Technicians in data centres need a hand tool to clean the end faces of multi-fibre MPO connectors before every mating. Dust on one fibre can fail the link. The tool is a one-push fibre cleaner: put it into a port, push once, take it out. Each push must bring a fresh, dry wiping surface. It must clean plugs behind a panel adapter and loose plugs in the hand, with or without guide pins, flat or angled.

Ports sit close together, so the front must be slim. The user works with one hand, must feel that the wipe is complete, and must see roughly how much wiping material is left. The tip must stay covered in a pocket or tool bag. The tool is used dry and indoors, and thrown away when spent. It is a low- to mid-priced consumable, so cost matters, but a dirty or skipped wipe costs the user more.

| Item | Target or limit |
|---|---|
| Volume | 200,000 a year |
| Size, tip covered | at most 230 x 55 x 17 mm |
| Mass | at most 50 g |
| Slim front | first 60 mm within 12 x 14 mm, throughout the push |
| Adapter, IEC 61754-7 | opening 9.6 to 9.7 x 5.0 to 5.1 mm; keyway 3.4 to 3.6 wide, 5.7 to 5.9 over it |
| Loose plug | 9.49 to 9.59 x 4.89 to 4.99 mm; key up to 3.1 wide, 5.69 over it |
| Ferrule | 6.4 x 2.5 mm, face 0 or 8 degrees, 1 mm proud of its plug; fibre row 2.75 mm |
| Guide pins | 0.7 mm at 4.6 mm centres, up to 3.3 mm proud |
| Force on ferrule | at least 2 N, below the 7.8 N of its own spring |
| Wipe | at least 5 mm of fresh surface per push |
| Life | at least 500 cleanings |
| Push | at most 20 N; survives 30 N at the end |
| Grip | still works when pinched with 30 N |

## Design

Sizes are in mm. x lies across the connector's thickness, y runs back from the wiping face, and z lies along the fibre row.

**1. What one push must do.** A ribbon of woven microfibre, 4.5 wide and 0.08 thick, gives a dry, fresh surface and can be stored on a reel. The ferrule load stays between 2 and 7.8 N. The hand may push with 30 N, so the surplus must go into the plug's housing and the case, never into the ferrule.

**2. Two reels, one behind the other.** A drum of radius 12.5 filled to 18.3 holds π(18.3² − 12.5²)/0.08 = 7,015 mm. Flanges are 38 across.
- Reels side by side need 76 of width, against 55 allowed.
- Reels on one axis need 2 x 7.2, two 1.2 walls and a 1.8 gear: 18.6, against 17.
- In line, they fit a case 49 wide and 15 thick. Through clear ABS the roll shows only edge-on, as the black flanges hide its faces.

**3. The stroke meters the tape, not the reel.** If a gear simply turned the take-up reel, each push would wind more as the roll grew. A 12 mm stroke on a 12.5 pitch radius is 0.96 rad. The roll has 72.5 turns, or 456 rad, so it would last 475 pushes, short of 500. Instead the nozzle, stem and rack form one slider, with a roller on the rack's tail. The push carries this roller away from the locked take-up reel, and that run lengthens by about 11.8.

From this, take 2.5 of slack as the head yields and up to one ratchet tooth, 2π x 18.3/48 = 2.4. At least 6.9 crosses the ferrule. A 14 mm stroke would leave only 7,015/14 = 501 pushes; 12 leaves 584.

**4. Wind on the return, and slip.** A module 1, 25-tooth gear turns backwards during the push while a pawl holds the reel. The return spring then drives the gear forward and the reel takes in the slack. The bare drum equals the gear's pitch radius, and the first turns bring it to 12.7, so the reel tries to wind slightly too much. A clutch between them slips.

The clutch is a strip of 301 spring steel, 0.2 x 7, pinching an 18 mm boss; a plastic spring would relax under this standing load. Its torque is an estimated 21 N mm, which is 1.7 N at the rack. Two fingers of the supply reel click over a 36-notch crown in the case and keep the tape taut.

**5. A head that finds the face.** The acetal head has a flat about 2 wide in x and 3.3 long in z, over a 2.75 fibre row. It rocks 10 degrees each way on a knuckle only 1.35 behind the wiping plane, so pressure turns it flat onto either face. Pins leave a 3.9 gap. The head is 3.4 wide there, and the tape's edges fold over its sloped ends. Its ears stand back and leave a slot for the pins.

The face stands 1.5 ahead of the nozzle and the ferrule 1 ahead of its plug, so the head yields 2.5. Its spring gives 1.02 N/mm x 5.0 = 5.1 N. Then the nozzle lands on the plug's housing, which takes the rest.

**6. A plug-shaped tip on a slim neck.** The tip is 9.54 x 4.94, with a key 3 wide and 5.64 over it. Pockets let the adapter's latches ride in without locking. The neck is 10.2 x 12.4. Clean tape runs on one side of the stem's blade, used tape on the other.

**7. Return spring, stops and click.** The spring gives 0.40 N/mm: 4.8 N at rest and 9.6 N after 12 mm. At 11.1 mm an arm of the rack, 10.5 long and 1 thick, snaps off a case tooth with about 1.2 N. At 12 mm the nozzle's rear end meets a wall in both case halves. At rest the rack's plate stops on another wall.

**8. One cover for two jobs.** The polypropylene cap snaps on the tip. With its lid off, its other end is an adapter socket, 9.65 x 5.05 with a 3.5 keyway, for a loose plug.

**Making it at 200,000 a year**
- Case halves: moulded ABS, opening across the thickness; 1.2 walls, 1 degree of draft outside and 0.5 on ribs, cored posts.
- Nozzle, stem, rack, head and reels: moulded acetal, for sliding and snapping. The nozzle needs cores along its length, the reels two slides for the groove. One slide forms the head's whole face, so no seam crosses it.
- Gear, pawl, plunger and rollers: moulded PA6, which also avoids acetal running on acetal at the teeth and knuckle.
- Cap and lid: moulded polypropylene, the cap with a core from each end.
- Clutch spring: blanked and formed, then held by heat-staked studs.
- Two stainless coil springs with closed ends; a die-cut label.
- Bought: 7.5 m of cleaning tape, and clear adhesive tape that binds the neck's mouth.

**Assembly**
1. Put the pawl in the case bottom.
2. In a nest, slip the return spring on the stem. Stake the tail roller to the rack and snap the rack on.
3. Add the head spring, plunger and head, then the reels and guide roller.
4. Lay the tape round the bare head and lace its ends into the drums. Slide the nozzle over it until the stem's arms snap in.
5. Lower these works into the bottom, with a fork holding the return spring back.
6. Stake the clutch spring to the gear and push both in.
7. Press on the top; add label, neck band, cap and lid.

**Check against the brief**
- Volume: the moulding suits 200,000 a year; the time to wind and lace each tape has to be worked out.
- Size: met, 207.4 x 49 x 15 with the cap on, within 230 x 55 x 17.
- Mass: met, about 45 g of 50.
- Slim front: met, 10.4 x 12.6 over the neck band, for 74 mm even at full push; 12 x 14 for 60 is allowed.
- Adapter and plug fits: met as drawn. The tightest is 0.06 across tip and opening; that nozzle and cap can be moulded within it isn't shown yet.
- Ferrule faces: met, 10 degrees of rock for 8.
- Fibre row: in the loosest adapter the play of head, tip and plug can add up to 0.25. A flat of 3.2 would leave only 0.22 beyond each end, and an outer fibre could stay dirty. So the flat is 3.3 on a 3.4 head, which leaves (3.3 − 2.75)/2 = 0.27, at the cost of a sharper fold in the tape at its ends. That is only 0.02 over the play, and the outer fibres' own radius takes 0.06, so their edges can stay dirty. The ferrule also floats a little in its plug. The flat must grow to about 3.4, and the outer fibres are still to be tested.
- Guide pins: the folded tape clears each pin by 0.17 when centred. The same play exceeds that, so a pin may rub the tape's edge, the more so with a wider flat. Reworked ends alone can't serve both: a flat of 3.4, the tape's two folds and the play need 3.4 + 0.16 + 0.5 = 4.06, over the 3.9 gap. The head must also fit the nozzle more closely, and whether a pin then passes the tape's edge freely is to be tested. Pins 3.3 proud end 0.5 short of the plunger's body.
- Force on ferrule: 5.1 N from the spring, below 7.8 N. The tape's pull takes part of it; an estimated 2.6 N remains, to be tested. In the loosest adapter tip and plug can shift 0.08 + 0.11 = 0.19 apart. With 0.15 of room the ferrule's corners could touch the tip, and the hand could then load the ferrule past 7.8 N. So the recess in the tip is 3.0 x 6.9 and leaves 0.25 on each side, at the cost of 0.1 of the rim that lands on the housing; whether 0.25 also covers the ferrule's float in its plug is to be tested.
- Wipe: met, 6.9 mm at worst for 5.
- Life: met on geometry, 584 pushes for 500; that the clutch draws no extra tape, even once the supply reel's acetal fingers have relaxed, is to be tested.
- Push: 9.6 spring + 1.7 clutch + 3.5 tape + 1.2 click = 16 N, partly estimated; to be tested.
- 30 N at the end: the stop carries it on about 15 mm², or 2 MPa. The tip, open on one side, is to be tested.
- 30 N pinch: the top's ribs stand 0.6 over the reels' flanges, but only 0.3 over the supply reel's hub and 0.15 over the gear; the wall's sag has to be worked out, then tested.
- One hand: met at a port; pushing the case is the only action, and nothing latches.
- Felt completion: the click is 1.2 N in 16; whether a hand feels it is to be tested.
- Visible tape: missed from the faces. The supply reel needs windows in its flange, which aren't in the model yet.
- Covered tip: met by the cap.
- Cost: not costed; moulds, parts and assembly must be priced before release.

**Trade-offs, one still open**
- Clutch torque depends on friction. With only the first turns on the take-up drum, the winding surplus is only about 0.2 mm a stroke after backlash.
- The cap needs an estimated 6 N to snap on, and the slider yields at about 6.5 N. A hasty push can waste some tape, and the 84 spare pushes don't cover one at every capping. This stays open: the cap's beads must bite less.
- The case isn't sealed, and the tool can't be refilled.

design.py (build123d, millimetres) builds the pieces and their assembly, and ends with product, the parts list, where each made piece names the folder of its shop programs. Its other words: bodies: what moves as one, the first standing still; joins: how the copies of a body hold; joints: a tree, each at 0 in the pose drawn; holds_by: the pair that keeps a setting, or hand, or load; flexible: thin and springy; stops: copies that meet at the end of a range; couples: gears, screws, belts and cables; followers: pushed along until they touch; springs: their two ends; order: each copy with the way it comes from, and how far; show: about six seconds of the product at work; set: formed after fitting; beside: lies by the product; slings: cloth or cord fast to two bodies; in_place: wound, tied or threaded where it sits; limbs: a latch, tab or flap that bends as part of its piece; yearly: how many are made in a year; spec: the ratings, loads, sizes and flows of such a product; tools: tool points with their payload.

FILE: design.py
"""One-push tape cleaner for MPO connectors. Pieces are drawn about the nozzle's axis: y runs back from the tip, z across the thickness."""
import math
from functools import cache
from itertools import pairwise

from build123d import *


# Case
length, thick, wall, edge_r, seam = 197, 15, 1.2, 0.8, -1.5
draft, rib_draft, rib_t, play = 1, 0.5, 1, 0.15
crush, crush_d = 0.2, 0.8  # press fits bite by corners or ribs, 0.2 across
right, left, lobe_r, heel_r, shoulder_angle, blend_r = 7, -42, 22.5, 26, 30, 10
neck_w, neck_h, mouth_y, ramp_y0, ramp_y1 = 10.2, 12.4, 33.5, 89.5, 98
scoop_y, scoop_r, scoop_depth = 152.5, 75, 3
eye_at, eye_d, eye_r, eye_h, eye_pins = (0.5, 190.5), 3, 4.5, 8, [(2.9, 186.5), (-3.5, 192.9)]
label_at, label_w, label_l, label_r, label_t = (-1.1, 121.7), 9.5, 40.5, 1, 0.1
band_w, band_t = 13, 0.1
post_d, post_top, dowel_d, dowel_l, boss_at = 3.8, 6.2, 1.8, 2.5, [(-10.5, 106.5), (-9.5, 151.5)]
side_boss_at, side_boss_d, side_pin_d = (5.3, 99.6), 3, 1.5
hook_t, barb, barb_l, window_l = 1, 0.5, 1.6, 1.5
waist_x, waist_y, waist_hook_w, neck_hook_y = -33.3, 151.3, 2.2, 60.2
hooks = [*[(waist_x, waist_y - 3 * way, way, waist_hook_w) for way in (1, -1)],  # x, y, the way that the top's barb points, width
         *[(x, neck_hook_y, -1, 1.2) for x in (-1.65, 1.65)]]
gear_ring_r, gear_fence_r, dish_ring_r, reel_fence_r, hub_boss_d = 9, 17.5, 13, 20.5, 7.4
grip_gap = 0.6  # between the top's ribs and the reels, so that fingers which squeeze the case don't brake them
mid, ceiling, neck_ceiling = thick / 2, thick / 2 - wall, neck_h / 2 - wall

# Reels and drive. A push draws 7 to 9 mm of tape over the ferrule, with 3.5 N at the take-up reel, which the pawl holds.
take_up_at, supply_at = (-19.5, 131.3), (-19.5, 174.5)
flange_r, reel_h, drum_r = 19, 7.2, 12.5
anchor_w, anchor_pitch = 1, 3
dish_r, dish_z, dish_t, well_r, floor_z, floor_t = 14.5, 4.9, 1, 8, 2.5, 0.9
clutch_floor_z = 1.9  # the take-up reel's well is deeper, so that the clutch spring stays on its straight wall through all end play
crown_r0, crown_r1, crown_teeth, crown_z, notch_w, notch_h = 5.3, 7, 36, 3.1, 0.85, 0.3
finger_x, finger_w, finger_root, finger_angle, finger_slot, finger_preload = 4.95, 1.9, 5.2, -40, 1, 0.35  # drawn into the crown by the preload
ratchet_r, ratchet_teeth, cone_r, cone_z = 13.8, 48, 13, 6
pawl_at, pawl_line_r, pawl_t, pawl_h, pawl_tail, pawl_preload = boss_at[1], 15.05, 1.1, 2.4, 9, 0.5  # drawn into the wheel by the preload
pawl_way = Vector(pawl_at) - Vector(take_up_at)
pawl_l = math.sqrt(pawl_way.length ** 2 - pawl_line_r ** 2)  # its arm is a tangent to the ratchet wheel
pawl_angle = math.degrees(math.atan2(pawl_way.Y, pawl_way.X) - math.atan2(pawl_l, pawl_line_r))
pawl_place, pawl_root = Location((*pawl_at, -ceiling), pawl_angle - 90), post_d / 2 + pawl_t + 0.1
module, teeth, pressure_angle, backlash, gear_z, gear_t = 1, 25, 20, 0.15, 3.75, 1.8
pitch_r = module * teeth / 2
leaf_t, leaf_w, leaf_r, leaf_base, leaf_free = 0.2, 7, 0.8, 8.7, 9
leaf_legs = [(96, 4.9), (-50, 0.9)]  # each bend, and the straight after it
stud_x, stud_d, stud_head_d, stud_head_h = 5, 2, 3.2, 0.7
post_hole_d, stud_hole_d = post_d + 0.4, stud_d + 0.1
guide_roller_at, tail_roller_at = (1.8, 165.5), (-1, 144.5)
roller_d, roller_flange_d, roller_pin, pin_root, pin_head_d, pin_head_h = 5, 6.2, 3.2, 0.4, 4.6, 0.6
tape_w, tape_t, full_r, used_r = 4.5, 0.08, 18.3, 12.7
lane_h = tape_w + 0.3

# Slider: stem and rack
stroke = 12
stem_y, stem_end, stem_w, stem_h, web, blade_w, gusset_l = 28.5, 40.3, 4.2, 7.6, 1.5, 1.7, 6
collar_w, collar_h, spring_y, spring_d, rod_d, seat_y, seat_w = 5.6, 6, 63.5, 4, 2.7, 96, 4.8
plate_y0, plate_y1, plate_x, tail_y, tail_d, rack_teeth, groove_z = 101.3, 141, 4.6, 144, 8, range(-7, 2), 4.75
spine_x, spine_y1, guide_r, tape_posts = 2.1, 137, 1, [(-1.7, 106.7), (-0.3, 112)]
catch_y, catch_w, catch_l, catch_h, catch_t, core_h = 36.2, 2.4, 1.6, 0.6, 1, 2.6
fork_gap, fork_h, fork_t, fork_w, fork_barb, fork_l = 1.5, 2.3, 1.1, 2.5, 0.35, 3
fork_end = plate_y0 + fork_w
rod_end = fork_end + web
# An arm of the rack is bent aside with 1.2 N by a tooth of the top, and clicks off it just before the stop
click_y, click_l, click_t, click_z, click_h, click_bite, click_at = 138.5, 10.5, 1, 2.75, 0.9, 0.75, stroke - 0.9
click_flanks = (35, 50)  # the push climbs the first, the return the second

# Nozzle; its tip has the outline and key of an MPO plug's housing, IEC 61754-7
plug_d, plug_neck_d, plug_t, key_w, key_h = 9.54, 8.44, 4.94, 3, 0.7
tip_y, notch_y, block_y, tube_y, nozzle_end, tip_chamfer = 1.5, 3, 10.3, 15.5, 40.5, 0.35
key_y0, key_y1, pocket_w, rail_z, latch_pockets = 3.4, 8.5, 3.4, 4.2, [(2.8, 12), (13, tube_y)]
block_w, block_h, tube_w, tube_h, ejector_d, ejector_y, tip_mark_d, tip_mark_y = 6.2, 7.8, 7.2, 9.6, 3.2, (19, 32.5), 2, 5.2
bore_w, bore_h, throat_y, channel_w, funnel_y = 3.62, 6, 3.8, 5.15, (11, 20)
# An MT ferrule, 6.4 x 2.5, stands proud of its plug and enters a relief, so that the tip lands on the plug's housing
ferrule_proud, relief_w, relief_h, relief_l = 1, 3, 6.9, 1.6

# The head is round with a flat, and rocks on the plunger's knuckle
head_w, head_r, head_h, head_end = 3.3, 0.5, 3.4, 2.25
head_x, head_y = -0.15, 1.1  # toward the open side, so that the clean tape runs clear of the nozzle
ear_y, ear_w, pin_slot = 0.9, 0.9, 1.4  # an MT ferrule's guide pins, 0.7 at 4.6 centres, turn the tape's edges aside and pass between the ears
# The pivot lies close behind the flat, and toward the used tape, whose pull it balances
pivot_x, pivot_y, pivot_d, neck_t, knuckle_z, rock = -0.5, 1.35, 1.1, 0.6, (-1.6, 1), 10
plunger_stop_y, plunger_end, plunger_float, plunger_web, spigot_d = 17, 18.5, 3, 1.6, 2.42
spigot_l = (stem_y - plunger_end - plunger_float) / 2

# Springs: 4.8 to 9.6 N on the slider; 5 N on a head that lies on the ferrule, of which the tape's pull leaves 2.6 N
return_spring = dict(wire=0.5, outer=spring_d, active_coils=32, free_length=44.5, fitted_length=seat_y - spring_y)
head_spring = dict(wire=0.4, outer=3.2, active_coils=10, free_length=12.5, fitted_length=stem_y - plunger_end)

# Cap; its socket has the opening and keyway of an MPO adapter, IEC 61754-7, and a mouth for the plug's sleeve
socket_d, socket_t, socket_l, keyway_w, keyway_h = 9.65, 5.05, 7, 3.5, 0.75
sleeve_d, sleeve_t, sleeve_l, lead_in, crush_pitch = 12.7, 7.8, 2.5, 1.2, 2.4
skirt_t, bead_w, bead_bite, bead_flanks = 0.7, 0.8, 0.1, (20, 8)  # the cap snaps on with 6 N, just before the slider gives
cap_front, cap_rear, cap_l, cap_r = (14.4, 9.4), (13, 8.9), 22.5, 1.5
lid_size, lid_l, cap_at = (14.7, 9.7), 3.5, (-20, 12)


def tan(degrees):
    return math.tan(math.radians(degrees))


def across(y):
    """The plane square to the tool's axis at y, looking back."""
    return Plane((0, y, 0), (1, 0, 0), (0, 1, 0))


def rib(x, y0, y1, root, tip, w=rib_t):
    """A drafted rib along y, from the height of its root to that of its tip."""
    with BuildPart() as p:
        with BuildSketch(Plane((x, (y0 + y1) / 2, root), (1, 0, 0), (0, 0, tip - root))):
            Rectangle(w, y1 - y0)
        extrude(amount=abs(tip - root), taper=rib_draft)
    return p.part


def ring(at, r, root, tip, t=rib_t, start=0, arc=360):
    """A drafted ring rib of inner radius r, or an arc of one."""
    lean = abs(tip - root) * tan(rib_draft)
    with BuildPart() as p:
        with BuildSketch(Plane.XZ):
            Polygon((r, root), (r + t, root), (r + t - lean, tip), (r + lean if r else 0, tip), align=None)
        revolve(axis=Axis.Z, revolution_arc=arc)
    return Pos(at) * Rot(Z=start) * p.part


def post(at, d, root, tip):
    """A drafted post, or a cored hole."""
    return ring(at, 0, root, tip, d / 2)


def pin(at, d, z0, z1):
    """A straight pin, or the seat for one."""
    return Pos(*at, min(z0, z1)) * Solid.make_cylinder(d / 2, abs(z1 - z0))


def dowel(at, root, tip, d=dowel_d):
    """A square pin whose corners crush in a round seat."""
    with BuildPart() as p:
        with BuildSketch(Plane((*at, root), (1, 0, 0), (0, 0, tip - root))):
            RegularPolygon((d + crush) / 2, 4)
        extrude(amount=abs(tip - root))
        chamfer(p.edges().group_by(Axis.Z)[-1 if tip > root else 0], crush)
    return p.part


def duct(w, h, y0, y1, end_w=None):
    """A rectangular core along the axis, or what fits in its hole: w by h at y0, and wider by its draft toward y1."""
    lean = 2 * abs(y1 - y0) * tan(rib_draft)
    with BuildPart() as p:
        for y, size in [(y0, (w, h)), (y1, (end_w or w + lean, h + lean))]:
            with BuildSketch(across(y)):
                Rectangle(*size)
        loft(ruled=True)
    return p.part


def spigot(y0, y1):
    """A tapered peg, on whose root the head spring's end coil grips."""
    with BuildPart() as p:
        with BuildSketch(Plane((0, y0, 0), (1, 0, 0), (0, y1 - y0, 0))):
            Circle(spigot_d / 2)
        extrude(amount=abs(y1 - y0), taper=2)
    return p.part


def ramp(peak, h, flanks):
    """A triangular tooth that points along x; the first flank is on its +y side."""
    with BuildSketch() as s, Locations(peak):
        Polygon((0, 0), (-h, h / tan(flanks[0])), (-h, -h / tan(flanks[1])), align=None)
    return s.sketch


def barrel(w, h, parting=0):
    """A rectangle whose sides lean in, above and below the parting line."""
    heights = [-h / 2, parting, h / 2]
    with BuildSketch() as s:
        Polygon(*[(x * (w / 2 - abs(z - parting) * tan(draft)), z) for x in (1, -1) for z in heights[::x]], align=None)
    return s.sketch


def oval(d, w, r=0):
    """The MPO section: a circle with two flats."""
    with BuildSketch() as s:
        Circle(d / 2)
        Rectangle(w, d, mode=Mode.INTERSECT)
        if r:
            fillet(s.vertices(), r)
    return s.sketch


@cache
def case_body(side, inset=0):
    """The top (1) or bottom (-1) half as a solid; with an inset, the room inside it."""
    lobe_y = take_up_at[1] - lobe_r * tan(45 - shoulder_angle / 2)
    shoulder_y = lobe_y + (left + neck_w / 2) * tan(shoulder_angle)
    front = mouth_y - 3 * inset
    corners = {(neck_w / 2, front): 0, (neck_w / 2, ramp_y0): blend_r, (right, ramp_y1): blend_r, (right, length): heel_r,
               (left, length): lobe_r, (left, lobe_y): lobe_r, (-neck_w / 2, shoulder_y): blend_r, (-neck_w / 2, front): 0}
    with BuildSketch() as plan:
        Polygon(*corners, align=None)
        for corner, r in corners.items():
            if r:
                fillet(plan.vertices().sort_by_distance(corner)[0], r)
        if inset:
            offset(amount=-inset, kind=Kind.INTERSECTION)
    with BuildPart() as p:
        face = Pos(Z=seam) * plan.face()
        extrude(face if side > 0 else -face, amount=thick, taper=draft)
        with BuildSketch(Plane.YZ) as step:  # the neck is thinner than the body
            low, high = side * (neck_h / 2 - inset), side * (mid - inset)
            Polygon((0, low), (ramp_y0, low), (ramp_y1, high), (2 * length, high), (2 * length, -low), (0, -low), align=None)
            fillet(step.vertices().filter_by_position(Axis.X, ramp_y0, ramp_y1), blend_r / 2)
        extrude(amount=length, both=True, mode=Mode.INTERSECT)
        flats = p.faces().filter_by(lambda f: side * f.normal_at().Z > 0.9)
        rim = [e for e in flats.edges() if sum(e in f.edges() for f in flats) == 1 and e.center().Y > mouth_y + 1]
        fillet(rim, wall / 4 if inset else edge_r)
        out = Vector(-1, 0, side).normalized()  # finger scoop between the lobes
        with BuildSketch(Plane(Vector(left, scoop_y, side * mid) + out * (scoop_r - scoop_depth), out, (1, 0, side))):
            Circle(scoop_r + inset)
        extrude(amount=thick, both=True, mode=Mode.SUBTRACT)
    return p.part


def hook(side, x, y, way, w):
    """One of two hooks, one from each half, that catch each other at mid height."""
    root = (neck_ceiling if y < ramp_y0 else ceiling) + wall / 2
    section = [(0.2, root), (0.2, -play / 2), (barb, -play / 2), (barb, -0.4), (0, -barb_l), (0.1 - hook_t, -barb_l), (-hook_t, root)]
    with BuildPart() as p:
        with BuildSketch(Plane.YZ.offset(x)):
            Polygon(*[(y + way * side * (u - 0.6 * barb), side * v) for u, v in section], align=None)
        extrude(amount=w, both=True)
        add(rib(x, y - 2 * hook_t, y + 2 * hook_t, side * root, -side * barb_l, w), mode=Mode.INTERSECT)
    return p.part


def hook_window(side, x, y, way, w):
    """The opening through which the mould forms a hook's barb."""
    back = y - way * side * 0.6 * barb
    return rib(x, *sorted((back, back + way * side * window_l)), side * mid, -side * play / 2, w + 2 * play)


def crown():
    """A ring of face teeth, over which the supply reel's fingers drag."""
    with BuildPart() as p:
        add(ring((0, 0), crown_r0, ceiling + wall / 2, crown_z, crown_r1 - crown_r0))
        with BuildSketch(Plane.YZ.offset((crown_r0 + crown_r1) / 2)):
            Polygon((0, crown_z + notch_h), (-notch_w / 2, crown_z), (notch_w / 2, crown_z), align=None)
        notch = extrude(amount=0.7 * (crown_r1 - crown_r0), both=True, mode=Mode.PRIVATE)
        with PolarLocations(0, crown_teeth):
            add(notch, mode=Mode.SUBTRACT)
    return Pos(supply_at) * p.part


def case_half(side):
    """What the halves have in common: lanyard eye, shell, hooks, and what guides and stops the stem."""
    with BuildPart() as p:
        with BuildSketch(Plane((eye_at[0] - eye_r, eye_at[1] - eye_r, seam), (1, 0, 0), (0, 0, side))):
            RectangleRounded(4 * eye_r, 4 * eye_r, eye_r)
        extrude(amount=eye_h / 2 - side * seam, taper=draft)
        fillet(p.edges().group_by(Axis.Z)[-1 if side > 0 else 0], edge_r / 2)
        add(post(eye_at, eye_d, side * eye_h / 2, seam), mode=Mode.SUBTRACT)
        add(case_body(side))
        add(case_body(side, wall), mode=Mode.SUBTRACT)
        add([hook(side, *place) for place in hooks])
        add([hook_window(side, *place) for place in hooks], mode=Mode.SUBTRACT)
        root = side * (neck_ceiling + wall / 2)
        # The slider bears on two pads at the mouth, and 19 behind them, where the stem's blade runs between the buttresses of the nozzle's stop
        stop_y = nozzle_end + stroke
        add(rib(0, stop_y, stop_y + rib_t, root, side * (collar_h / 2 + play), neck_w - wall))
        for way in (-1, 1):
            add(rib(way * ((tube_w + rib_t) / 2 + 0.1), mouth_y + 0.5, mouth_y + 3, root, seam))
            add(rib(way * ((blade_w + rib_t) / 2 + 0.1), stop_y + rib_t / 2, neck_hook_y - 3, root, side * (collar_h / 2 - 1)))
        add(rib(0, spring_y - 1, ramp_y0, root, side * (collar_h / 2 + play)))
        # Two tied walls that the rod runs through: the return spring's seat, and the rack's front stop
        root = side * (ceiling + wall / 4)
        add([rib(0, y, y + wall, root, side * play / 2, seat_w) for y in (seat_y, plate_y0 - wall)])
        add(rib(0, seat_y + wall / 2, plate_y0 - wall / 2, root, side * spring_d / 2))
        with BuildSketch(across(seat_y)):
            Circle(rod_d / 2 + play)
        extrude(amount=plate_y0 - seat_y, mode=Mode.SUBTRACT)
        with BuildSketch(Plane.YZ):  # a lead-in for the spring's end
            add(ramp((seat_y + wall / 2, 0), wall, (35, 35)))
        extrude(amount=seat_w / 2, both=True, mode=Mode.SUBTRACT)
        add(post(side_boss_at, side_boss_d, root, seam))
    return p.part


def make_case_top():
    root, over_flange, over_roller, over_gear = ceiling + wall / 2, reel_h / 2 + grip_gap, reel_h / 2 + play, gear_z + gear_t + play
    with BuildPart() as p:
        add(case_half(1))
        with BuildSketch(Plane.XY.offset(mid)), Locations(label_at):
            RectangleRounded(label_w + 0.6, label_l + 0.6, label_r + 0.3)
        extrude(amount=-label_t, mode=Mode.SUBTRACT)
        # Over the gear and the take-up reel
        add(ring(take_up_at, gear_ring_r, root, over_gear))
        add(ring(take_up_at, gear_fence_r, root, over_flange, start=60, arc=245))
        # Over the supply reel
        add(crown())
        add(ring(supply_at, post_d / 2, root, floor_z + 2 * play, (hub_boss_d - post_d) / 2))
        add(ring(supply_at, dish_ring_r, root, dish_z + grip_gap))
        add(ring(supply_at, reel_fence_r, root, dish_z, start=225, arc=90))
        spoke = rib(0, flange_r - 2, flange_r + 3, root, over_flange)
        with Locations(supply_at), PolarLocations(0, 4, 45):
            add(spoke)
        # Rail of the rack plate, and the socket of the guide roller's pin
        add(rib(0, plate_y0 - wall / 2, guide_roller_at[1] - roller_d, root, groove_z + play))
        add(post(guide_roller_at, pin_head_d, root, over_roller))
        add(pin(guide_roller_at, dowel_d, ceiling, over_roller), mode=Mode.SUBTRACT)
        tooth = Location((plate_x + click_h - click_bite, click_y + click_at, root), 180) * ramp((0, 0), 2 * click_bite, click_flanks)
        extrude(-tooth.face(), amount=root - click_z, taper=rib_draft)
        # Dowels that are pressed into the bottom's posts
        add([dowel(at, root, post_top - dowel_l + 2 * play) for at in [take_up_at, *boss_at]])
        gusset = rib(0, post_d / 2, post_d / 2 + 1.2, root, dish_z)
        with Locations(boss_at[0]), PolarLocations(0, 4):
            add(gusset)
        add(post((waist_x, waist_y), waist_hook_w, root, dish_z))
        # Seats for the bottom's dowels
        add([pin(at, dowel_d, seam, seam + dowel_l + 2 * play) for at in eye_pins], mode=Mode.SUBTRACT)
        add(pin(side_boss_at, side_pin_d, seam, seam + dowel_l + 1), mode=Mode.SUBTRACT)
    return p.part


def make_case_bottom():
    root, under_flange = -ceiling - wall / 2, -reel_h / 2 - play
    posts = [take_up_at, supply_at, *boss_at]
    with BuildPart() as p:
        add(case_half(-1))
        add(ring(take_up_at, gear_ring_r, root, -dish_z - play))
        add(pawl_place * post((-pawl_tail, 0), dowel_d, -wall / 2, pawl_h))
        add(ring(supply_at, drum_r - rib_t, root, under_flange))
        add(rib(spine_x, plate_y0 - wall / 2, spine_y1 + stroke, root, -gear_z - play))  # under the rack's spine
        add([post(guide_roller_at, pin_head_d, root, under_flange), post(guide_roller_at, roller_pin, under_flange, -under_flange), dowel(guide_roller_at, -under_flange, post_top)])
        add(post(guide_roller_at, dowel_d - 0.4, -mid, seam), mode=Mode.SUBTRACT)
        add([post(at, post_d, root, post_top) for at in posts])
        for at in posts:  # cored from both ends, with a straight seat for the dowel
            add([pin(at, dowel_d, post_top, post_top - dowel_l), post(at, dowel_d, post_top - dowel_l, 0), post(at, dowel_d, -mid, seam)], mode=Mode.SUBTRACT)
        add([dowel(at, seam, seam + dowel_l) for at in eye_pins])
        add(dowel(side_boss_at, seam, seam + dowel_l, side_pin_d))
    return p.part


def make_label():
    with BuildPart() as p:
        with BuildSketch():
            RectangleRounded(label_w, label_l, label_r)
        extrude(amount=label_t)
    return p.part


def make_neck_band():
    """Two turns of clear tape keep the neck's mouth shut when the nozzle is knocked sideways."""
    with BuildSketch() as neck:
        add(barrel(neck_w, neck_h, seam))
        fillet(neck.vertices().filter_by(lambda v: abs(v.Y) > neck_ceiling), edge_r)
    with BuildPart() as p:
        with BuildSketch(Plane.XZ.offset(-mouth_y - 0.5)):
            offset(neck.sketch, band_t)
            add(neck.sketch, mode=Mode.SUBTRACT)
        extrude(amount=-band_w)
    return p.part


def anchor_slots():
    """The tape's end is laced through two slots in the drum, and its first turns trap it."""
    with BuildPart() as p:
        with BuildSketch(Plane.YZ.offset(drum_r - 1.5)), GridLocations(anchor_pitch, 0, 2, 1):
            Rectangle(anchor_w, tape_w + 0.1)
        extrude(amount=2)
    return p.part


def bobbin(floor):
    """What the reels have in common: hub, well, dish, drum and flanges."""
    h, t, bore, lean = reel_h / 2, floor_t, post_d / 2 + 0.08, 0.06
    hub = [(bore, floor), (bore + lean, 0.2 - h), (bore + 1 - lean, 0.2 - h), (bore + 1, floor - t)]
    lead = [(well_r + 0.5, floor - t), (well_r + 1, floor - t + 0.35)]  # spreads the clutch spring's legs
    under_dish = [(well_r + 1 + lean, dish_z - dish_t), (drum_r - 1 - lean, dish_z - dish_t), (drum_r - 1 + lean, -h)]
    groove = [(flange_r, -h), (flange_r, -lane_h / 2 - 3 * lean), (drum_r, -lane_h / 2), (drum_r, lane_h / 2), (flange_r, lane_h / 2 + 3 * lean), (flange_r, h)]
    dish = [(dish_r, h), (dish_r - lean, dish_z), (well_r + lean, dish_z), (well_r, floor)]
    with BuildPart() as p:
        with BuildSketch(Plane.XZ):
            Polygon(*hub, *lead, *under_dish, *groove, *dish, align=None)
        revolve(axis=Axis.Z)
        add(anchor_slots(), mode=Mode.SUBTRACT)
    return p.part

def make_supply_reel():
    """Two fingers stand free in the well's floor and drag on the top's crown with about 8 N mm."""
    x0, x1, top = finger_x - finger_w / 2, finger_x + finger_w / 2, crown_z + notch_h + finger_preload
    with BuildPart() as p:
        add(bobbin(floor_z))
        with BuildSketch(Plane.XY.offset(floor_z)):
            Circle(well_r)
            Rectangle(2 * (x0 - finger_slot), 2 * well_r, mode=Mode.SUBTRACT)
            with PolarLocations(0, 2):
                Polygon((x0, well_r), (x0, -4.1), (x1 - 1, -4.9), (x1, -4.1), (x1, well_r), align=None, mode=Mode.SUBTRACT)
        extrude(amount=-floor_t, mode=Mode.SUBTRACT)
        with BuildSketch(Plane.YZ.offset((crown_r0 + crown_r1) / 2)):
            Polygon((-notch_w / 2, floor_z), (notch_w / 2, floor_z), (0.08, top), (-0.08, top), align=None)
        nose = extrude(amount=0.5, both=True, mode=Mode.PRIVATE)
        with PolarLocations(0, 2, finger_angle):
            add(nose)
    return p.part

def make_take_up_reel():
    """Lies dish down; the dish's rim is the ratchet wheel, and its cone pushes the pawl aside as the reel drops in."""
    with BuildPart() as p:
        add(bobbin(clutch_floor_z))
        with BuildSketch(Plane.XZ):
            Polygon((cone_r - 1.1, dish_z), (dish_r - 0.06, dish_z), (cone_r, cone_z), (cone_r - 1, cone_z), align=None)
        revolve(axis=Axis.Z)
        with BuildSketch(Plane.XY.offset(cone_z)):
            Circle(flange_r)
            Polygon(*[Vector(r, 0).rotate(Axis.Z, 360 * k / ratchet_teeth) for k in range(ratchet_teeth) for r in (ratchet_r, dish_r - 0.07)],
                    align=None, mode=Mode.SUBTRACT)
        extrude(amount=reel_h / 2 - cone_z, mode=Mode.SUBTRACT)
    return p.part


def make_pawl():
    """Lies on a post and a pin, under the flanges of both reels."""
    tip, nose = pawl_l - 0.05, ratchet_r - pawl_preload - pawl_line_r
    with BuildPart() as p:
        with BuildSketch():
            Polygon((0, pawl_t / 2), (0, -pawl_t / 2), (tip + nose + 0.3, -pawl_t / 2), (tip - 0.25, nose), (tip, nose), (tip, pawl_t / 2), align=None)
            Rectangle(pawl_tail, 1.5 * pawl_t, align=(Align.MAX, Align.CENTER))
            Circle(post_d / 2 + pawl_t)
            Circle(post_d / 2 + 0.05, mode=Mode.SUBTRACT)
            with Locations((-pawl_tail, 0)):  # a slot takes up the scatter between post and pin
                SlotCenterToCenter(2 * play, dowel_d + 2 * pawl_t)
                SlotCenterToCenter(2 * play, dowel_d + 0.1, mode=Mode.SUBTRACT)
        extrude(amount=pawl_h, taper=rib_draft)
    return p.part


def make_gear(staked=True):
    base_r = pitch_r * math.cos(math.radians(pressure_angle))

    def involute(r):
        a = math.acos(min(base_r / r, 1))
        return math.tan(a) - a

    def flank(r):
        a = (math.pi * module - backlash) / (4 * pitch_r) + involute(pitch_r) - involute(r)
        return r * math.cos(a), -r * math.sin(a)

    with BuildSketch() as tooth:
        with BuildLine():
            points = [flank(base_r + (pitch_r + module - base_r) * k / 4) for k in range(5)]
            Polyline((pitch_r - 2 * module, 0), flank(pitch_r - 1.3 * module), points[0])
            Spline(points)
            Line(points[-1], (points[-1][0], 0))
            mirror(about=Plane.XZ)
        make_face()
    with BuildPart() as p:
        with BuildSketch():
            Circle(pitch_r - 1.25 * module)
            with PolarLocations(0, teeth):
                add(tooth.sketch)
            Circle(post_d / 2 + 0.03, mode=Mode.SUBTRACT)
        extrude(amount=gear_t)
        for at in [(-stud_x, 0), (stud_x, 0)]:  # studs that are staked over the clutch spring
            d, h = (stud_head_d, stud_head_h) if staked else (stud_d, stud_head_h * (stud_head_d / stud_d) ** 2)
            add([pin(at, stud_d, 0, -leaf_t), pin(at, d, -leaf_t, -leaf_t - h)])
    return p.part


def make_clutch_spring():
    """Its legs pinch the take-up reel's well, and slip at about 21 N mm, twice the pawl's drag."""
    with BuildPart() as p:
        with BuildSketch(Plane.XZ):
            with BuildLine():
                run = Line((0, leaf_t / 2), (leaf_base, leaf_t / 2))
                for angle, straight in leaf_legs:
                    bend = JernArc(run @ 1, run % 1, leaf_r + leaf_t / 2, angle)
                    run = PolarLine(bend @ 1, straight, direction=bend % 1)
            trace(line_width=leaf_t)
            mirror(about=Plane.YZ)
        extrude(amount=leaf_w / 2, both=True)
        Hole(post_hole_d / 2)
        with GridLocations(2 * stud_x, 0, 2, 1):
            Hole(stud_hole_d / 2)
    return p.part


def make_roller():
    """Its flanges keep the tape in its lane."""
    h, bore, flange = reel_h / 2, roller_pin / 2 + 0.1, roller_flange_d / 2
    with BuildPart() as p:
        with BuildSketch(Plane.XZ):
            Polygon((bore, 0), (roller_d / 2, 0), (roller_d / 2, lane_h / 2), (flange, lane_h / 2 + 0.3), (flange, h), (bore + 0.3, h), (bore, h - 0.3), align=None)
            mirror(about=Plane.XZ)
        revolve(axis=Axis.Z)
    return p.part


def make_stem():
    """Carries the nozzle in front and the return spring behind its collar; clean tape runs along one side, used tape along the other."""
    h, collar_y, arm_y, arm_end = stem_h / 2, spring_y - web, stem_y + 2, catch_y + catch_l / 2
    with BuildPart() as p:
        add(duct(stem_w, stem_h, stem_y, stem_end))
        with BuildSketch(Plane.YZ):  # two arms, whose barbs snap into the nozzle's windows
            Polygon((arm_y, core_h / 2), (arm_end + 1, core_h / 2), (arm_end + 1, stem_h), (arm_end, stem_h), (arm_end, h - catch_t), (arm_y, h - catch_t), align=None)
            mirror(about=Plane.XZ)
        extrude(amount=stem_w, both=True, mode=Mode.SUBTRACT)
        with BuildSketch(Plane.YZ):
            Polygon((arm_end - catch_l, h), (arm_end, h), (arm_end, h + catch_h), align=None)
            mirror(about=Plane.XZ)
        extrude(amount=catch_w / 2, both=True)
        add(spigot(stem_y, stem_y - spigot_l))
        with BuildSketch(across(stem_end)) as blade:
            Rectangle(blade_w, collar_h)
            chamfer(blade.vertices(), 0.3)
        extrude(amount=collar_y - stem_end)
        with BuildSketch():  # gussets
            Polygon((-stem_w / 2, stem_end), (stem_w / 2, stem_end), (blade_w / 2, stem_end + gusset_l), (-blade_w / 2, stem_end + gusset_l), align=None)
        extrude(amount=core_h / 2, both=True)
        with BuildSketch(), Locations((0, collar_y + web / 2)):
            SlotOverall(collar_w, web)
        extrude(amount=collar_h / 2, both=True)
        with BuildSketch(across(spring_y)):
            Circle(rod_d / 2)
        extrude(amount=rod_end - spring_y)
        with BuildSketch(across(plate_y0 - 0.05)):  # a flat neck for the rack's fork
            Circle(rod_d)
            Rectangle(fork_gap - 0.1, fork_h - 0.1, mode=Mode.SUBTRACT)
        extrude(amount=fork_w + 0.1, mode=Mode.SUBTRACT)
    return p.part


def fork_window():
    """The opening in the rack plate through which the mould forms the fork's barbs."""
    return rib(0, plate_y0 - 1, fork_end + play, gear_z + gear_t, -fork_h / 2, fork_gap + 0.1)


def make_rack(staked=True):
    rack_x, root, foot = take_up_at[0] + pitch_r, 1.25 * module, -gear_z
    arm_x, arm_y0, arm_y1, slot_x = plate_x - click_t, click_y - click_l, click_y + click_h / tan(click_flanks[0]), spine_x + rib_t / 2
    half, slope = (math.pi * module - backlash) / 4, module * tan(pressure_angle)
    with BuildPart() as p:
        with BuildSketch(Plane.XY.offset(gear_z)):
            Polygon((rack_x + root, plate_y0), (plate_x, plate_y0), (plate_x, arm_y0), (slot_x, arm_y0), (slot_x, plate_y1), (rack_x + root, plate_y1), align=None)
            with Locations((0, tail_y)):
                Circle(tail_d / 2)
            with Locations([(rack_x, take_up_at[1] + (k + 0.5) * math.pi * module) for k in rack_teeth]):
                Polygon((-module, slope - half), (root, -half - 1.25 * slope), (root, half + 1.25 * slope), (-module, half - slope), align=None)
        extrude(amount=gear_t)
        add(rib(0, seat_y, length, gear_z + gear_t, groove_z, rib_t + 2 * play), mode=Mode.SUBTRACT)  # runs on the top's rail
        with BuildSketch(Plane.XY.offset(click_z)):  # the click's arm
            Polygon((arm_x, arm_y0 - 3), (plate_x, arm_y0 - 3), (plate_x, arm_y1), (arm_x, arm_y1), align=None)
            add(ramp((plate_x + click_h, click_y), click_h, click_flanks))
        extrude(amount=gear_z + gear_t - click_z)
        # A fork snaps over the rod's neck, and a rib holds down the rod's end
        add(rib(0, plate_y0, fork_end, gear_z, -fork_l, fork_gap + 2 * fork_t))
        add(fork_window(), mode=Mode.SUBTRACT)
        with BuildSketch(Plane.XZ.offset(-plate_y0)):
            x, z = fork_gap / 2, -fork_h / 2
            Polygon((0, z), (x - fork_barb, z), (x - fork_barb, z - 0.4), (x, -fork_l), (0, -fork_l), align=None)
            mirror(about=Plane.YZ)
        extrude(amount=-fork_w, mode=Mode.SUBTRACT)
        add(rib(0, fork_end + play, tape_posts[0][1], gear_z, rod_d / 2 + 0.05))
        # Spine and tape posts
        post_x, post_y = tape_posts[0]
        add(rib(spine_x, post_y - rib_t / 2, spine_y1, gear_z, foot))
        add(rib((spine_x + post_x) / 2, post_y - rib_t / 2, post_y + rib_t / 2, gear_z, foot, spine_x - post_x))
        add([post(at, 2 * guide_r, gear_z, foot) for at in tape_posts])
        # The tail roller's pin, whose end is staked over the roller
        add(post(tail_roller_at, roller_pin, gear_z, foot))
        with Locations((*tail_roller_at, gear_z - pin_root / 2)):
            Cone(roller_pin / 2 - 0.05, roller_pin / 2 + pin_root, pin_root)
        d = pin_head_d if staked else roller_pin - 2 * (gear_z - foot) * tan(rib_draft)
        add(pin(tail_roller_at, d, foot, foot - pin_head_h * (pin_head_d / d) ** 2))
    return p.part


def nozzle_bore():
    """Steps for the plunger, its shoulder and the stem; the tape's channel ends in a funnel, which gathers its loop as the nozzle slides on."""
    with BuildPart() as p:
        add([duct(bore_w, bore_h, throat_y, plunger_stop_y), duct(bore_w + 0.3, stem_h - 0.7, plunger_stop_y, stem_y), duct(stem_w + 0.1, stem_h + 0.1, stem_y, nozzle_end)])
        add([duct(bore_w, lane_h, *funnel_y, channel_w), duct(channel_w, lane_h + 0.2, funnel_y[1], nozzle_end)])
    return p.part


def nozzle_mouth():
    """Bares the tape by a notch across the tip and a slot along the side opposite the key, and makes room for the ferrule."""
    with BuildPart() as p:
        add(duct(2 * plug_t, lane_h, block_y, tip_y))
        with Locations((-head_w / 2, notch_y, 0)):
            Box(plug_d, plug_d, plug_d, align=(Align.MIN, Align.MIN, Align.CENTER), mode=Mode.SUBTRACT)
        add(duct(bore_w, bore_h, throat_y, tip_y))
        with BuildSketch(Plane.YZ):
            Polygon((tip_y, 0), (throat_y, 0), (throat_y, bore_h / 2), (tip_y + relief_l, relief_h / 2), (tip_y, relief_h / 2), align=None)
            mirror(about=Plane.XZ)
        extrude(amount=relief_w / 2, both=True)
    return p.part


def make_nozzle():
    r = plug_d / 2
    with BuildPart() as p:
        with BuildSketch():
            Polygon((0, tip_y), (r - 0.6, tip_y), (r, notch_y - 0.3), (r, tube_y), (0, tube_y), align=None)
        revolve(axis=Axis.Y)
        with BuildSketch(across(tip_y)):
            add(barrel(plug_t, plug_d))
        extrude(amount=tube_y, mode=Mode.INTERSECT)
        with BuildSketch():  # a lead-in on each flat
            Polygon((plug_t / 2 - tip_chamfer, tip_y), (plug_t / 2 + tip_chamfer, tip_y), (plug_t / 2 + tip_chamfer, tip_y + 4 * tip_chamfer), align=None)
            mirror(about=Plane.YZ)
        extrude(amount=r, both=True, mode=Mode.SUBTRACT)
        # The adapter's latches ride over ramps into pockets between two rails, and lock nothing
        with BuildSketch():
            for y0, y1 in latch_pockets:
                Polygon((r, y0), (plug_neck_d / 2, y0 + 1), (plug_neck_d / 2, y1), (r, y1), align=None)
        grooves = revolve(axis=Axis.Y, mode=Mode.PRIVATE)
        add(grooves & Box(pocket_w, length, thick, mode=Mode.PRIVATE), mode=Mode.SUBTRACT)
        add(grooves - Box(thick, length, 2 * rail_z, mode=Mode.PRIVATE), mode=Mode.SUBTRACT)
        with BuildSketch():  # key
            x = plug_t / 2
            Polygon((x - 0.1, key_y0), (x + key_h, key_y0 + 0.3), (x + key_h, key_y1 - 0.8), (x - 0.1, key_y1), align=None)
        extrude(amount=key_w / 2, both=True)
        for w, h, y0, y1, bead in [(block_w, block_h, block_y, tube_y, 0.2), (tube_w, tube_h, tube_y, nozzle_end, 0.08)]:
            with BuildSketch(across(y0)) as section:
                add(barrel(w, h))
                chamfer(section.vertices().filter_by(lambda v: abs(v.Y) > 1), 0.5)
                with Locations((w / 2, 0)):  # the seam on the key's side
                    Rectangle(2 * bead, 0.4)
            extrude(amount=y1 - y0)
        with Locations([(0, y, tube_h / 2) for y in ejector_y]):
            Cylinder(ejector_d / 2, 0.1, mode=Mode.SUBTRACT)
        add(pin((0, tip_mark_y), tip_mark_d, plug_neck_d / 2 - 0.17, r), mode=Mode.SUBTRACT)
        add([nozzle_bore(), nozzle_mouth()], mode=Mode.SUBTRACT)
        with Locations((0, catch_y, 0)):  # windows for the stem's barbs
            Box(catch_w + 2 * play, catch_l + 2 * play, tube_h, mode=Mode.SUBTRACT)
    return p.part


def head_socket():
    """Open below, so that the head drops over the knuckle and hangs on it; its lips stop the rocking."""
    with BuildPart() as p:
        with BuildSketch(Plane.XY.offset(knuckle_z[1] + 0.1)), Locations((pivot_x, pivot_y)):
            Circle(pivot_d / 2 + 0.05)
            for angle in (rock, -rock):
                Rectangle(neck_t, head_end - pivot_y + 0.2, angle, align=(Align.CENTER, Align.MIN))
        extrude(amount=-bore_h)
    return p.part


def make_head():
    """Its flat settles on a square or an 8 degree ferrule. Its ears centre it on the fibre row, and stand clear of the guide pins."""
    h, ear = head_h / 2, bore_h / 2 - 0.06
    with BuildPart() as p:
        with BuildSketch() as s:
            with Locations((head_x, head_y)):
                Circle(head_w / 2)
                Rectangle(head_w - 0.3, head_end - head_y, align=(Align.CENTER, Align.MIN))
            with Locations((0, tape_t)):
                Rectangle(2 * head_w, head_end - tape_t, align=(Align.CENTER, Align.MIN), mode=Mode.INTERSECT)
            fillet(s.vertices().group_by(Axis.Y)[0], head_r)
        extrude(amount=ear, both=True)
        with BuildSketch(Plane.YZ):  # the face's ends slope back, and the tape's edges fold over them
            Polygon((0, 0), (head_w, 0), (head_w, ear), (ear_y + 0.3, ear), (ear_y, ear - 0.3), (ear_y, h), (ear_y - 0.3, h), (0, h - 0.05), align=None)
            mirror(about=Plane.XZ)
        extrude(amount=head_w, both=True, mode=Mode.INTERSECT)
        with BuildSketch(Plane.XZ):  # the socket takes the place of a fourth ear
            Rectangle(2 * head_w, head_h)
            with Locations([(x * (pin_slot + ear_w) / 2, z * ear / 2) for x, z in [(-1, 1), (1, 1), (1, -1)]]):
                Rectangle(ear_w, ear)
        extrude(amount=-head_w, mode=Mode.INTERSECT)
        add(head_socket(), mode=Mode.SUBTRACT)
    return p.part


def make_plunger():
    """An I section: its flanges slide in the nozzle, and the tape runs free between them."""
    x0, x1, neck_y = pivot_x - neck_t / 2, pivot_x + neck_t / 2, head_end + 0.3
    with BuildPart() as p:
        add(duct(bore_w - 0.14, bore_h - 0.16, throat_y, plunger_stop_y))
        with BuildSketch(across(throat_y)), GridLocations(plunger_web + bore_w, 0, 2, 1):
            Rectangle(bore_w, tape_w + 0.2)
        extrude(amount=plunger_stop_y, mode=Mode.SUBTRACT)
        with BuildSketch(Plane.XY.offset(knuckle_z[0])):  # knuckle
            Polygon((x0, pivot_y), (x1, pivot_y), (x1, neck_y), (plunger_web / 2, throat_y), (-plunger_web / 2, throat_y), (x0, neck_y), align=None)
            with Locations((pivot_x, pivot_y)):
                Circle(pivot_d / 2)
        extrude(amount=knuckle_z[1] - knuckle_z[0])
        with BuildSketch(across(plunger_stop_y)):  # shoulder
            Rectangle(head_w, stem_h - 0.9)
        extrude(amount=plunger_end - plunger_stop_y)
        add(spigot(plunger_end, plunger_end + spigot_l))
    return p.part


def spring_tube(spring):
    with BuildPart() as p:
        with BuildSketch():
            Circle(spring["outer"] / 2)
            Circle(spring["outer"] / 2 - spring["wire"], mode=Mode.SUBTRACT)
        extrude(amount=spring["fitted_length"])
    return p.part


def make_return_spring():
    return spring_tube(return_spring)


def make_head_spring():
    return spring_tube(head_spring)


def make_tape():
    """From the full roll, over the head and the tail roller, to the used roll. A guide's radius is positive where the tape turns left."""
    roll, bend, cheek, nose, rim = [(d + tape_t) / 2 for d in (roller_d, 2 * guide_r + play, head_w, 2 * head_r, web + play)]
    collar, collar_y, nose_y = (collar_w - web) / 2, spring_y - web / 2, tape_t + head_r
    flat = math.sqrt((cheek - nose) ** 2 - (head_y - nose_y) ** 2) + 0.02
    guides = [(supply_at, tape_t - full_r), (guide_roller_at, -roll), ((collar, collar_y), -rim), ((head_x, head_y), -cheek),
              ((head_x + flat, nose_y), -nose), ((head_x - flat, nose_y), -nose), ((head_x, head_y), -cheek), ((-bore_w / 2 - bend, funnel_y[0]), bend), ((-collar, collar_y), -rim),
              (tape_posts[0], -bend), (tape_posts[1], bend), (tail_roller_at, roll), (take_up_at, tape_t - used_r)]
    with BuildPart() as p:
        with BuildSketch():
            with BuildLine():
                ends = []
                for face in (-tape_t / 2, tape_t / 2):
                    runs = []
                    for (a, ra), (b, rb) in pairwise(guides):
                        way = Vector(b) - Vector(a)
                        out = way.normalized().rotate(Axis.Z, -90 - math.degrees(math.asin((rb - ra) / way.length)))
                        runs.append(Line(Vector(a) + out * (ra + face), Vector(b) + out * (rb + face)))
                    for a, b in pairwise(runs):
                        TangentArc(a @ 1, b @ 0, tangent=a % 1)
                    ends.append((runs[0] @ 0, runs[-1] @ 1))
                for a, b in zip(*ends):
                    Line(a, b)
            make_face()
            for at, r in [(supply_at, full_r), (take_up_at, used_r)]:
                with Locations(at):
                    Circle(r)
                    Circle(drum_r, mode=Mode.SUBTRACT)
        extrude(amount=tape_w / 2, both=True)
    return p.part


def cap_bore(end):
    """The adapter's opening with its keyway, from the cap's waist out to one end."""
    with BuildPart() as p:
        for z in (socket_l, end):
            lean = 2 * abs(z - socket_l) * tan(rib_draft)
            with BuildSketch(Plane.XY.offset(z)):
                add(oval(socket_d + lean, socket_t + lean))
                with Locations(((socket_t + lean) / 2, 0)):
                    Rectangle(2 * keyway_h, keyway_w + lean)
        loft(ruled=True)
    return p.part


def make_cap():
    """A plug enters at z = 0, and the nozzle from the other end."""
    with BuildPart() as p:
        for z, size in [(0, cap_front), (cap_l, cap_rear)]:
            with BuildSketch(Plane.XY.offset(z)):
                add(oval(*size, cap_r))
        loft(ruled=True)
        add([cap_bore(0), cap_bore(cap_l)], mode=Mode.SUBTRACT)
        with BuildSketch():
            add(oval(sleeve_d, sleeve_t, cap_r / 2))
        extrude(amount=sleeve_l, mode=Mode.SUBTRACT)
        for z, less in [(sleeve_l, 0), (sleeve_l + lead_in, 2 * lead_in)]:  # a funnel leads the plug into the socket
            with BuildSketch(Plane.XY.offset(z)):
                add(oval(socket_d + 2 * lead_in - less, socket_t + 2 * lead_in - less))
        loft(ruled=True, mode=Mode.SUBTRACT)
        # A thin skirt round the nozzle's block carries two ribs, whose beads snap behind the nozzle's ridges
        skirt_z, crest = cap_l + block_y - tube_y - play, (plug_d / 2 - bead_bite, cap_l + latch_pockets[1][0] - tube_y + 0.4)
        with BuildSketch(Plane.XY.offset(cap_l).reverse()):
            add(oval(*[size - 2 * skirt_t for size in cap_rear], cap_r - skirt_t))
        pocket = extrude(amount=cap_l - skirt_z, taper=rib_draft, mode=Mode.PRIVATE)
        add(pocket - rib(0, -cap_rear[0], cap_rear[0], skirt_z, cap_l, bead_w + 0.1), mode=Mode.SUBTRACT)
        with BuildSketch(Plane.YZ):
            add(Location(crest, 180) * ramp((0, 0), 0.29, bead_flanks))
            mirror(about=Plane.YZ)
        extrude(amount=bead_w / 2, both=True)
    return p.part


def make_cap_lid():
    plug_l = sleeve_l - play
    with BuildPart() as p:
        with BuildSketch():
            add(oval(*lid_size, cap_r))
        extrude(amount=-lid_l)
        fillet(p.edges().group_by(Axis.Z)[0], edge_r)
        with BuildSketch():  # a hollow plug for the cap's mouth
            add(oval(sleeve_d + 0.01, sleeve_t + 0.01, cap_r / 2))
        extrude(amount=plug_l)
        chamfer(p.edges().group_by(Axis.Z)[-1], crush)
        with BuildPart() as ribs:  # they spring the middle of the cap's flats, and let go at 4 N, half of what holds the cap
            with BuildSketch(), GridLocations(sleeve_t + crush - crush_d, crush_pitch, 2, 2):
                Circle(crush_d / 2)
            extrude(amount=plug_l)
            chamfer(ribs.edges().group_by(Axis.Z)[-1], crush)
        with BuildSketch(Plane.XY.offset(plug_l).reverse()):
            add(oval(sleeve_d - 2, sleeve_t - 2))
        extrude(amount=plug_l + lid_l - wall, taper=draft, mode=Mode.SUBTRACT)
    return p.part

if __name__ == "__main__":
    roller, on_axis = make_roller(), Location((0, 0, mid))
    cap_tilt = math.degrees(math.atan((lid_size[1] - cap_rear[1]) / 2 / (cap_l + lid_l - edge_r)))
    cap_lies = Pos(cap_at) * Rot(X=-cap_tilt) * Pos(0, lid_l - edge_r, lid_size[1] / 2) * Rot(Y=-90) * Rot(X=-90)
    assembly = Compound(children=[
        on_axis * make_case_bottom(),  # Case bottom-1
        on_axis * make_case_top(),  # Case top-1
        Location((*label_at, thick - label_t)) * make_label(),  # Label-1
        on_axis * make_neck_band(),  # Neck band-1
        Location((*supply_at, mid)) * make_supply_reel(),  # Supply reel-1
        Location((*take_up_at, mid), (0, 180, 180 - pawl_angle)) * make_take_up_reel(),  # Take-up reel-1
        on_axis * pawl_place * make_pawl(),  # Pawl-1
        Location((*take_up_at, mid + gear_z)) * make_gear(),  # Gear-1
        Location((*take_up_at, mid + gear_z), (180, 0, 0)) * make_clutch_spring(),  # Clutch spring-1
        on_axis * make_rack(),  # Rack-1
        on_axis * make_stem(),  # Stem-1
        on_axis * make_nozzle(),  # Nozzle-1
        on_axis * make_plunger(),  # Plunger-1
        on_axis * make_head(),  # Head-1
        Location((0, plunger_end, mid), (-90, 0, 0)) * make_head_spring(),  # Head spring-1
        Location((0, spring_y, mid), (-90, 0, 0)) * make_return_spring(),  # Return spring-1
        Location((*guide_roller_at, mid)) * roller,  # Roller-1
        Location((*tail_roller_at, mid)) * roller,  # Roller-2
        on_axis * make_tape(),  # Tape-1
        cap_lies * make_cap(),  # Cap-1
        cap_lies * make_cap_lid(),  # Cap lid-1
    ])

gear_turn = math.degrees(stroke / pitch_r)
wound, unwound = 6 * 360 / ratchet_teeth, 3 * 360 / crown_teeth  # each push, with a new roll
roller_turn = wound * used_r / (roller_d / 2)
orange, black, milky = "clear #ff8c00 plastic", "black plastic", "milky white plastic"

product = {
    "name": "One-push MPO connector cleaner",
    "yearly": 200000,
    "pieces": {
        "Case bottom": {"folder": "case_bottom", "material": "ABS", "finish": orange},
        "Case top": {"folder": "case_top", "material": "ABS", "finish": orange},
        "Label": {"folder": "label", "material": "PET", "finish": "white plastic"},
        "Neck band": {"bought": "clear adhesive tape 13 x 0.05", "material": "PET", "finish": "clear #ffa070 plastic", "grams": 0.08},
        "Supply reel": {"folder": "supply_reel", "material": "acetal (POM)", "finish": black},
        "Take-up reel": {"folder": "take_up_reel", "material": "acetal (POM)", "finish": black},
        "Pawl": {"folder": "pawl", "material": "PA6", "finish": black, "flexible": True},
        "Gear": {"folder": "gear", "material": "PA6", "finish": black, "set": True},
        "Clutch spring": {"folder": "clutch_spring", "material": "stainless spring steel 301", "finish": "stainless steel", "flexible": True},
        "Rack": {"folder": "rack", "material": "acetal (POM)", "finish": black, "set": True},
        "Stem": {"folder": "stem", "material": "acetal (POM)", "finish": black},
        "Nozzle": {"folder": "nozzle", "material": "acetal (POM)", "finish": black},
        "Plunger": {"folder": "plunger", "material": "PA6", "finish": black},
        "Head": {"folder": "head", "material": "acetal (POM)", "finish": black},
        "Head spring": {"folder": "head_spring", "material": "stainless steel 304", "finish": "stainless steel"},
        "Return spring": {"folder": "return_spring", "material": "stainless steel 304", "finish": "stainless steel"},
        "Roller": {"folder": "roller", "material": "PA6", "finish": "white plastic"},
        "Tape": {"bought": "woven microfibre cleaning tape 4.5 x 0.08, 7.5 m", "material": "fabric", "finish": "white fabric", "grams": 2},
        "Cap": {"folder": "cap", "material": "PP", "finish": milky},
        "Cap lid": {"folder": "cap_lid", "material": "PP", "finish": milky},
    },
    "bodies": {"case": [], "slider": ["Stem-1", "Rack-1", "Nozzle-1"], "plunger": ["Plunger-1"], "head": ["Head-1"], "gear": ["Gear-1", "Clutch spring-1"],
               "supply": ["Supply reel-1"], "take-up": ["Take-up reel-1"], "guide roller": ["Roller-1"], "tail roller": ["Roller-2"]},
    "joins": [["Case top-1", "Case bottom-1", "snap"], ["Case top-1", "Case bottom-1", "press"], ["Label-1", "Case top-1", "glue"],
              ["Neck band-1", "Case top-1", "glue"], ["Neck band-1", "Case bottom-1", "glue"],
              ["Nozzle-1", "Stem-1", "snap"], ["Rack-1", "Stem-1", "snap"],
              ["Gear-1", "Clutch spring-1", "stake"], ["Cap lid-1", "Cap-1", "press"]],
    "joints": [
        {"name": "push", "type": "slide", "on": "case", "moves": "slider", "at": [0, mouth_y, mid], "axis": [0, 1, 0], "range": [0, stroke]},
        {"name": "float", "type": "slide", "on": "slider", "moves": "plunger", "at": [0, block_y, mid], "axis": [0, 1, 0], "range": [0, plunger_float]},
        {"name": "rock", "type": "hinge", "on": "plunger", "moves": "head", "at": [pivot_x, pivot_y, mid], "axis": [0, 0, 1], "range": [-rock, rock], "holds_by": "load"},
        {"name": "gear", "type": "hinge", "on": "case", "moves": "gear", "at": [*take_up_at, mid], "axis": [0, 0, 1]},
        {"name": "slip", "type": "hinge", "on": "gear", "moves": "take-up", "at": [*take_up_at, mid], "axis": [0, 0, -1], "holds_by": ["Clutch spring-1", "Take-up reel-1"]},
        # Both fingers hold the supply reel, and the tape turns it and the rollers
        {"name": "unwind", "type": "hinge", "on": "case", "moves": "supply", "at": [*supply_at, mid], "axis": [0, 0, -1], "holds_by": ["finger 1", "Case top-1"]},
        {"name": "guide roller", "type": "hinge", "on": "case", "moves": "guide roller", "at": [*guide_roller_at, mid], "axis": [0, 0, -1]},
        {"name": "tail roller", "type": "hinge", "on": "slider", "moves": "tail roller", "at": [*tail_roller_at, mid], "axis": [0, 0, 1]},
    ],
    "stops": [{"joint": "push", "at": 0, "between": ["Rack-1", "Case top-1"]}, {"joint": "push", "at": stroke, "between": ["Nozzle-1", "Case bottom-1"]},
              {"joint": "float", "at": 0, "between": ["Plunger-1", "Nozzle-1"]}, {"joint": "float", "at": plunger_float, "between": ["Plunger-1", "Stem-1"]},
              *[{"joint": "rock", "at": at, "between": ["Head-1", "Plunger-1"]} for at in (-rock, rock)]],
    "couples": [{"follows": "gear", "drive": "push", "ratio": gear_turn / stroke, "between": ["Gear-1", "Rack-1"]}],
    "springs": [{"copy": "Return spring-1", "from": ["slider", [0, spring_y, mid]], "to": ["case", [0, seat_y, mid]]},
                {"copy": "Head spring-1", "from": ["plunger", [0, plunger_end, mid]], "to": ["slider", [0, stem_y, mid]]}],
    "limbs": [{"name": "pawl arm", "of": "Pawl-1", "box": [[pawl_root, -3, -1], [pawl_l + 1, 3, pawl_h + 1]], "axis": [0, 0, 1], "range": [0, 5.5],
               "at": list((Pos(Z=mid) * pawl_place * Pos(pawl_root, 0, pawl_h / 2)).position)},
              {"name": "click arm", "of": "Rack-1", "axis": [0, 0, 1], "range": [0, 4.5], "at": [plate_x - click_t / 2, click_y - click_l, mid + gear_z],
               "box": [[plate_x - click_t - 0.3, click_y - click_l, click_z - 1], [plate_x + 2, click_y + 2, ceiling]]},
              *[{"name": f"finger {k}", "of": "Supply reel-1", "axis": [s, 0, 0], "range": [0, 4.5],
                 "box": [[s * finger_x - 1.1, -finger_root, floor_z - 1], [s * finger_x + 1.1, finger_root, crown_z + 1]],
                 "at": [supply_at[0] + s * finger_x, supply_at[1] + s * finger_root, mid + floor_z - floor_t / 2]} for k, s in [(1, 1), (2, -1)]]],
    "followers": [{"joint": limb, "between": [limb, teeth_of], "toward": -1}
                  for limb, teeth_of in [("pawl arm", "Take-up reel-1"), ("click arm", "Case top-1"), ("finger 1", "Case top-1"), ("finger 2", "Case top-1")]],
    "slings": [["Tape-1", "case", "slider"]],  # its ends are laced into the two drums, and it slides over the slider
    "order": [
        {"put": ["Case bottom-1"]},
        {"put": ["Pawl-1"], "from": [0, 0, 1], "travel": 20},
        # The works are built in a nest. The tape is laid round the bare head, and the nozzle slides on over it
        {"group": "works", "steps": [
            {"put": ["Stem-1"]},
            {"put": ["Return spring-1"], "from": [0, 1, 0], "travel": 45},
            {"group": "rack", "steps": [{"put": ["Roller-2"]}, {"put": ["Rack-1"], "from": [0, 0, 1], "travel": 10}]},
            {"put": ["@rack"], "from": [0, 0, 1], "travel": 10},
            {"put": ["Head spring-1"], "from": [0, -1, 0], "travel": 10},
            {"put": ["Plunger-1"], "from": [0, -1, 0], "travel": 10},
            {"put": ["Head-1"], "from": [0, 0, 1], "travel": 10},
            {"put": ["Supply reel-1", "Take-up reel-1", "Roller-1"], "from": [-1, 0, 0], "travel": 20},
            {"put": ["Tape-1"], "in_place": "wound"},
            {"put": ["Nozzle-1"], "from": [0, -1, 0], "travel": 45}]},
        {"put": ["@works"], "from": [0, 0, 1], "travel": 20},  # a fork holds the return spring back until its seat is behind it
        {"group": "gear", "steps": [{"put": ["Gear-1"]}, {"put": ["Clutch spring-1"], "from": [0, 0, -1], "travel": 5}]},
        {"put": ["@gear"], "from": [0, 0, 1], "travel": 15},
        {"put": ["Case top-1"], "from": [0, 0, 1], "travel": 20},
        {"put": ["Label-1"], "from": [0, 0, 1], "travel": 5},
        {"put": ["Neck band-1"], "in_place": "wound"},
        {"put": ["Cap-1"], "from": [0, 0, 1], "travel": 20},  # it leaves the factory pushed on the nozzle
        {"put": ["Cap lid-1"], "from": [0, -1, 0], "travel": 10},
    ],
    "show": [step for n, slope in [(1, 8), (2, 0)] for step in [
        {"move": {"float": tip_y + ferrule_proud, "rock": slope}, "seconds": 0.3},
        {"move": {"push": stroke, "slip": (n - 1) * wound + gear_turn, "tail roller": n * roller_turn}, "seconds": 1.2},
        {"move": {"push": 0, "slip": n * wound, "unwind": n * unwound, "guide roller": n * roller_turn}, "seconds": 1.2},
        {"move": {"float": 0, "rock": 0}, "seconds": 0.3}]],
    "beside": ["Cap-1", "Cap lid-1"],
    "spec": {"size": [length, right - left, thick], "grams": 45,
             "mates": [["Nozzle-1", "MPO plug"], ["Cap-1", "MPO adapter"]],  # their outlines and keys only: a cleaner has no sleeve and no latch
             "swap": {"pull": [0, 1, 0], "grip": "Case top-1", "tools": False},  # the hand holds it in the adapter; nothing latches
             "work": [{"drive": "push", "by": "hand", "out": "gear", "travel": gear_turn, "newtons": 21}],  # the work is the tape's wipe
             "loads": [{"joint": "push", "newtons": 30}]},
}
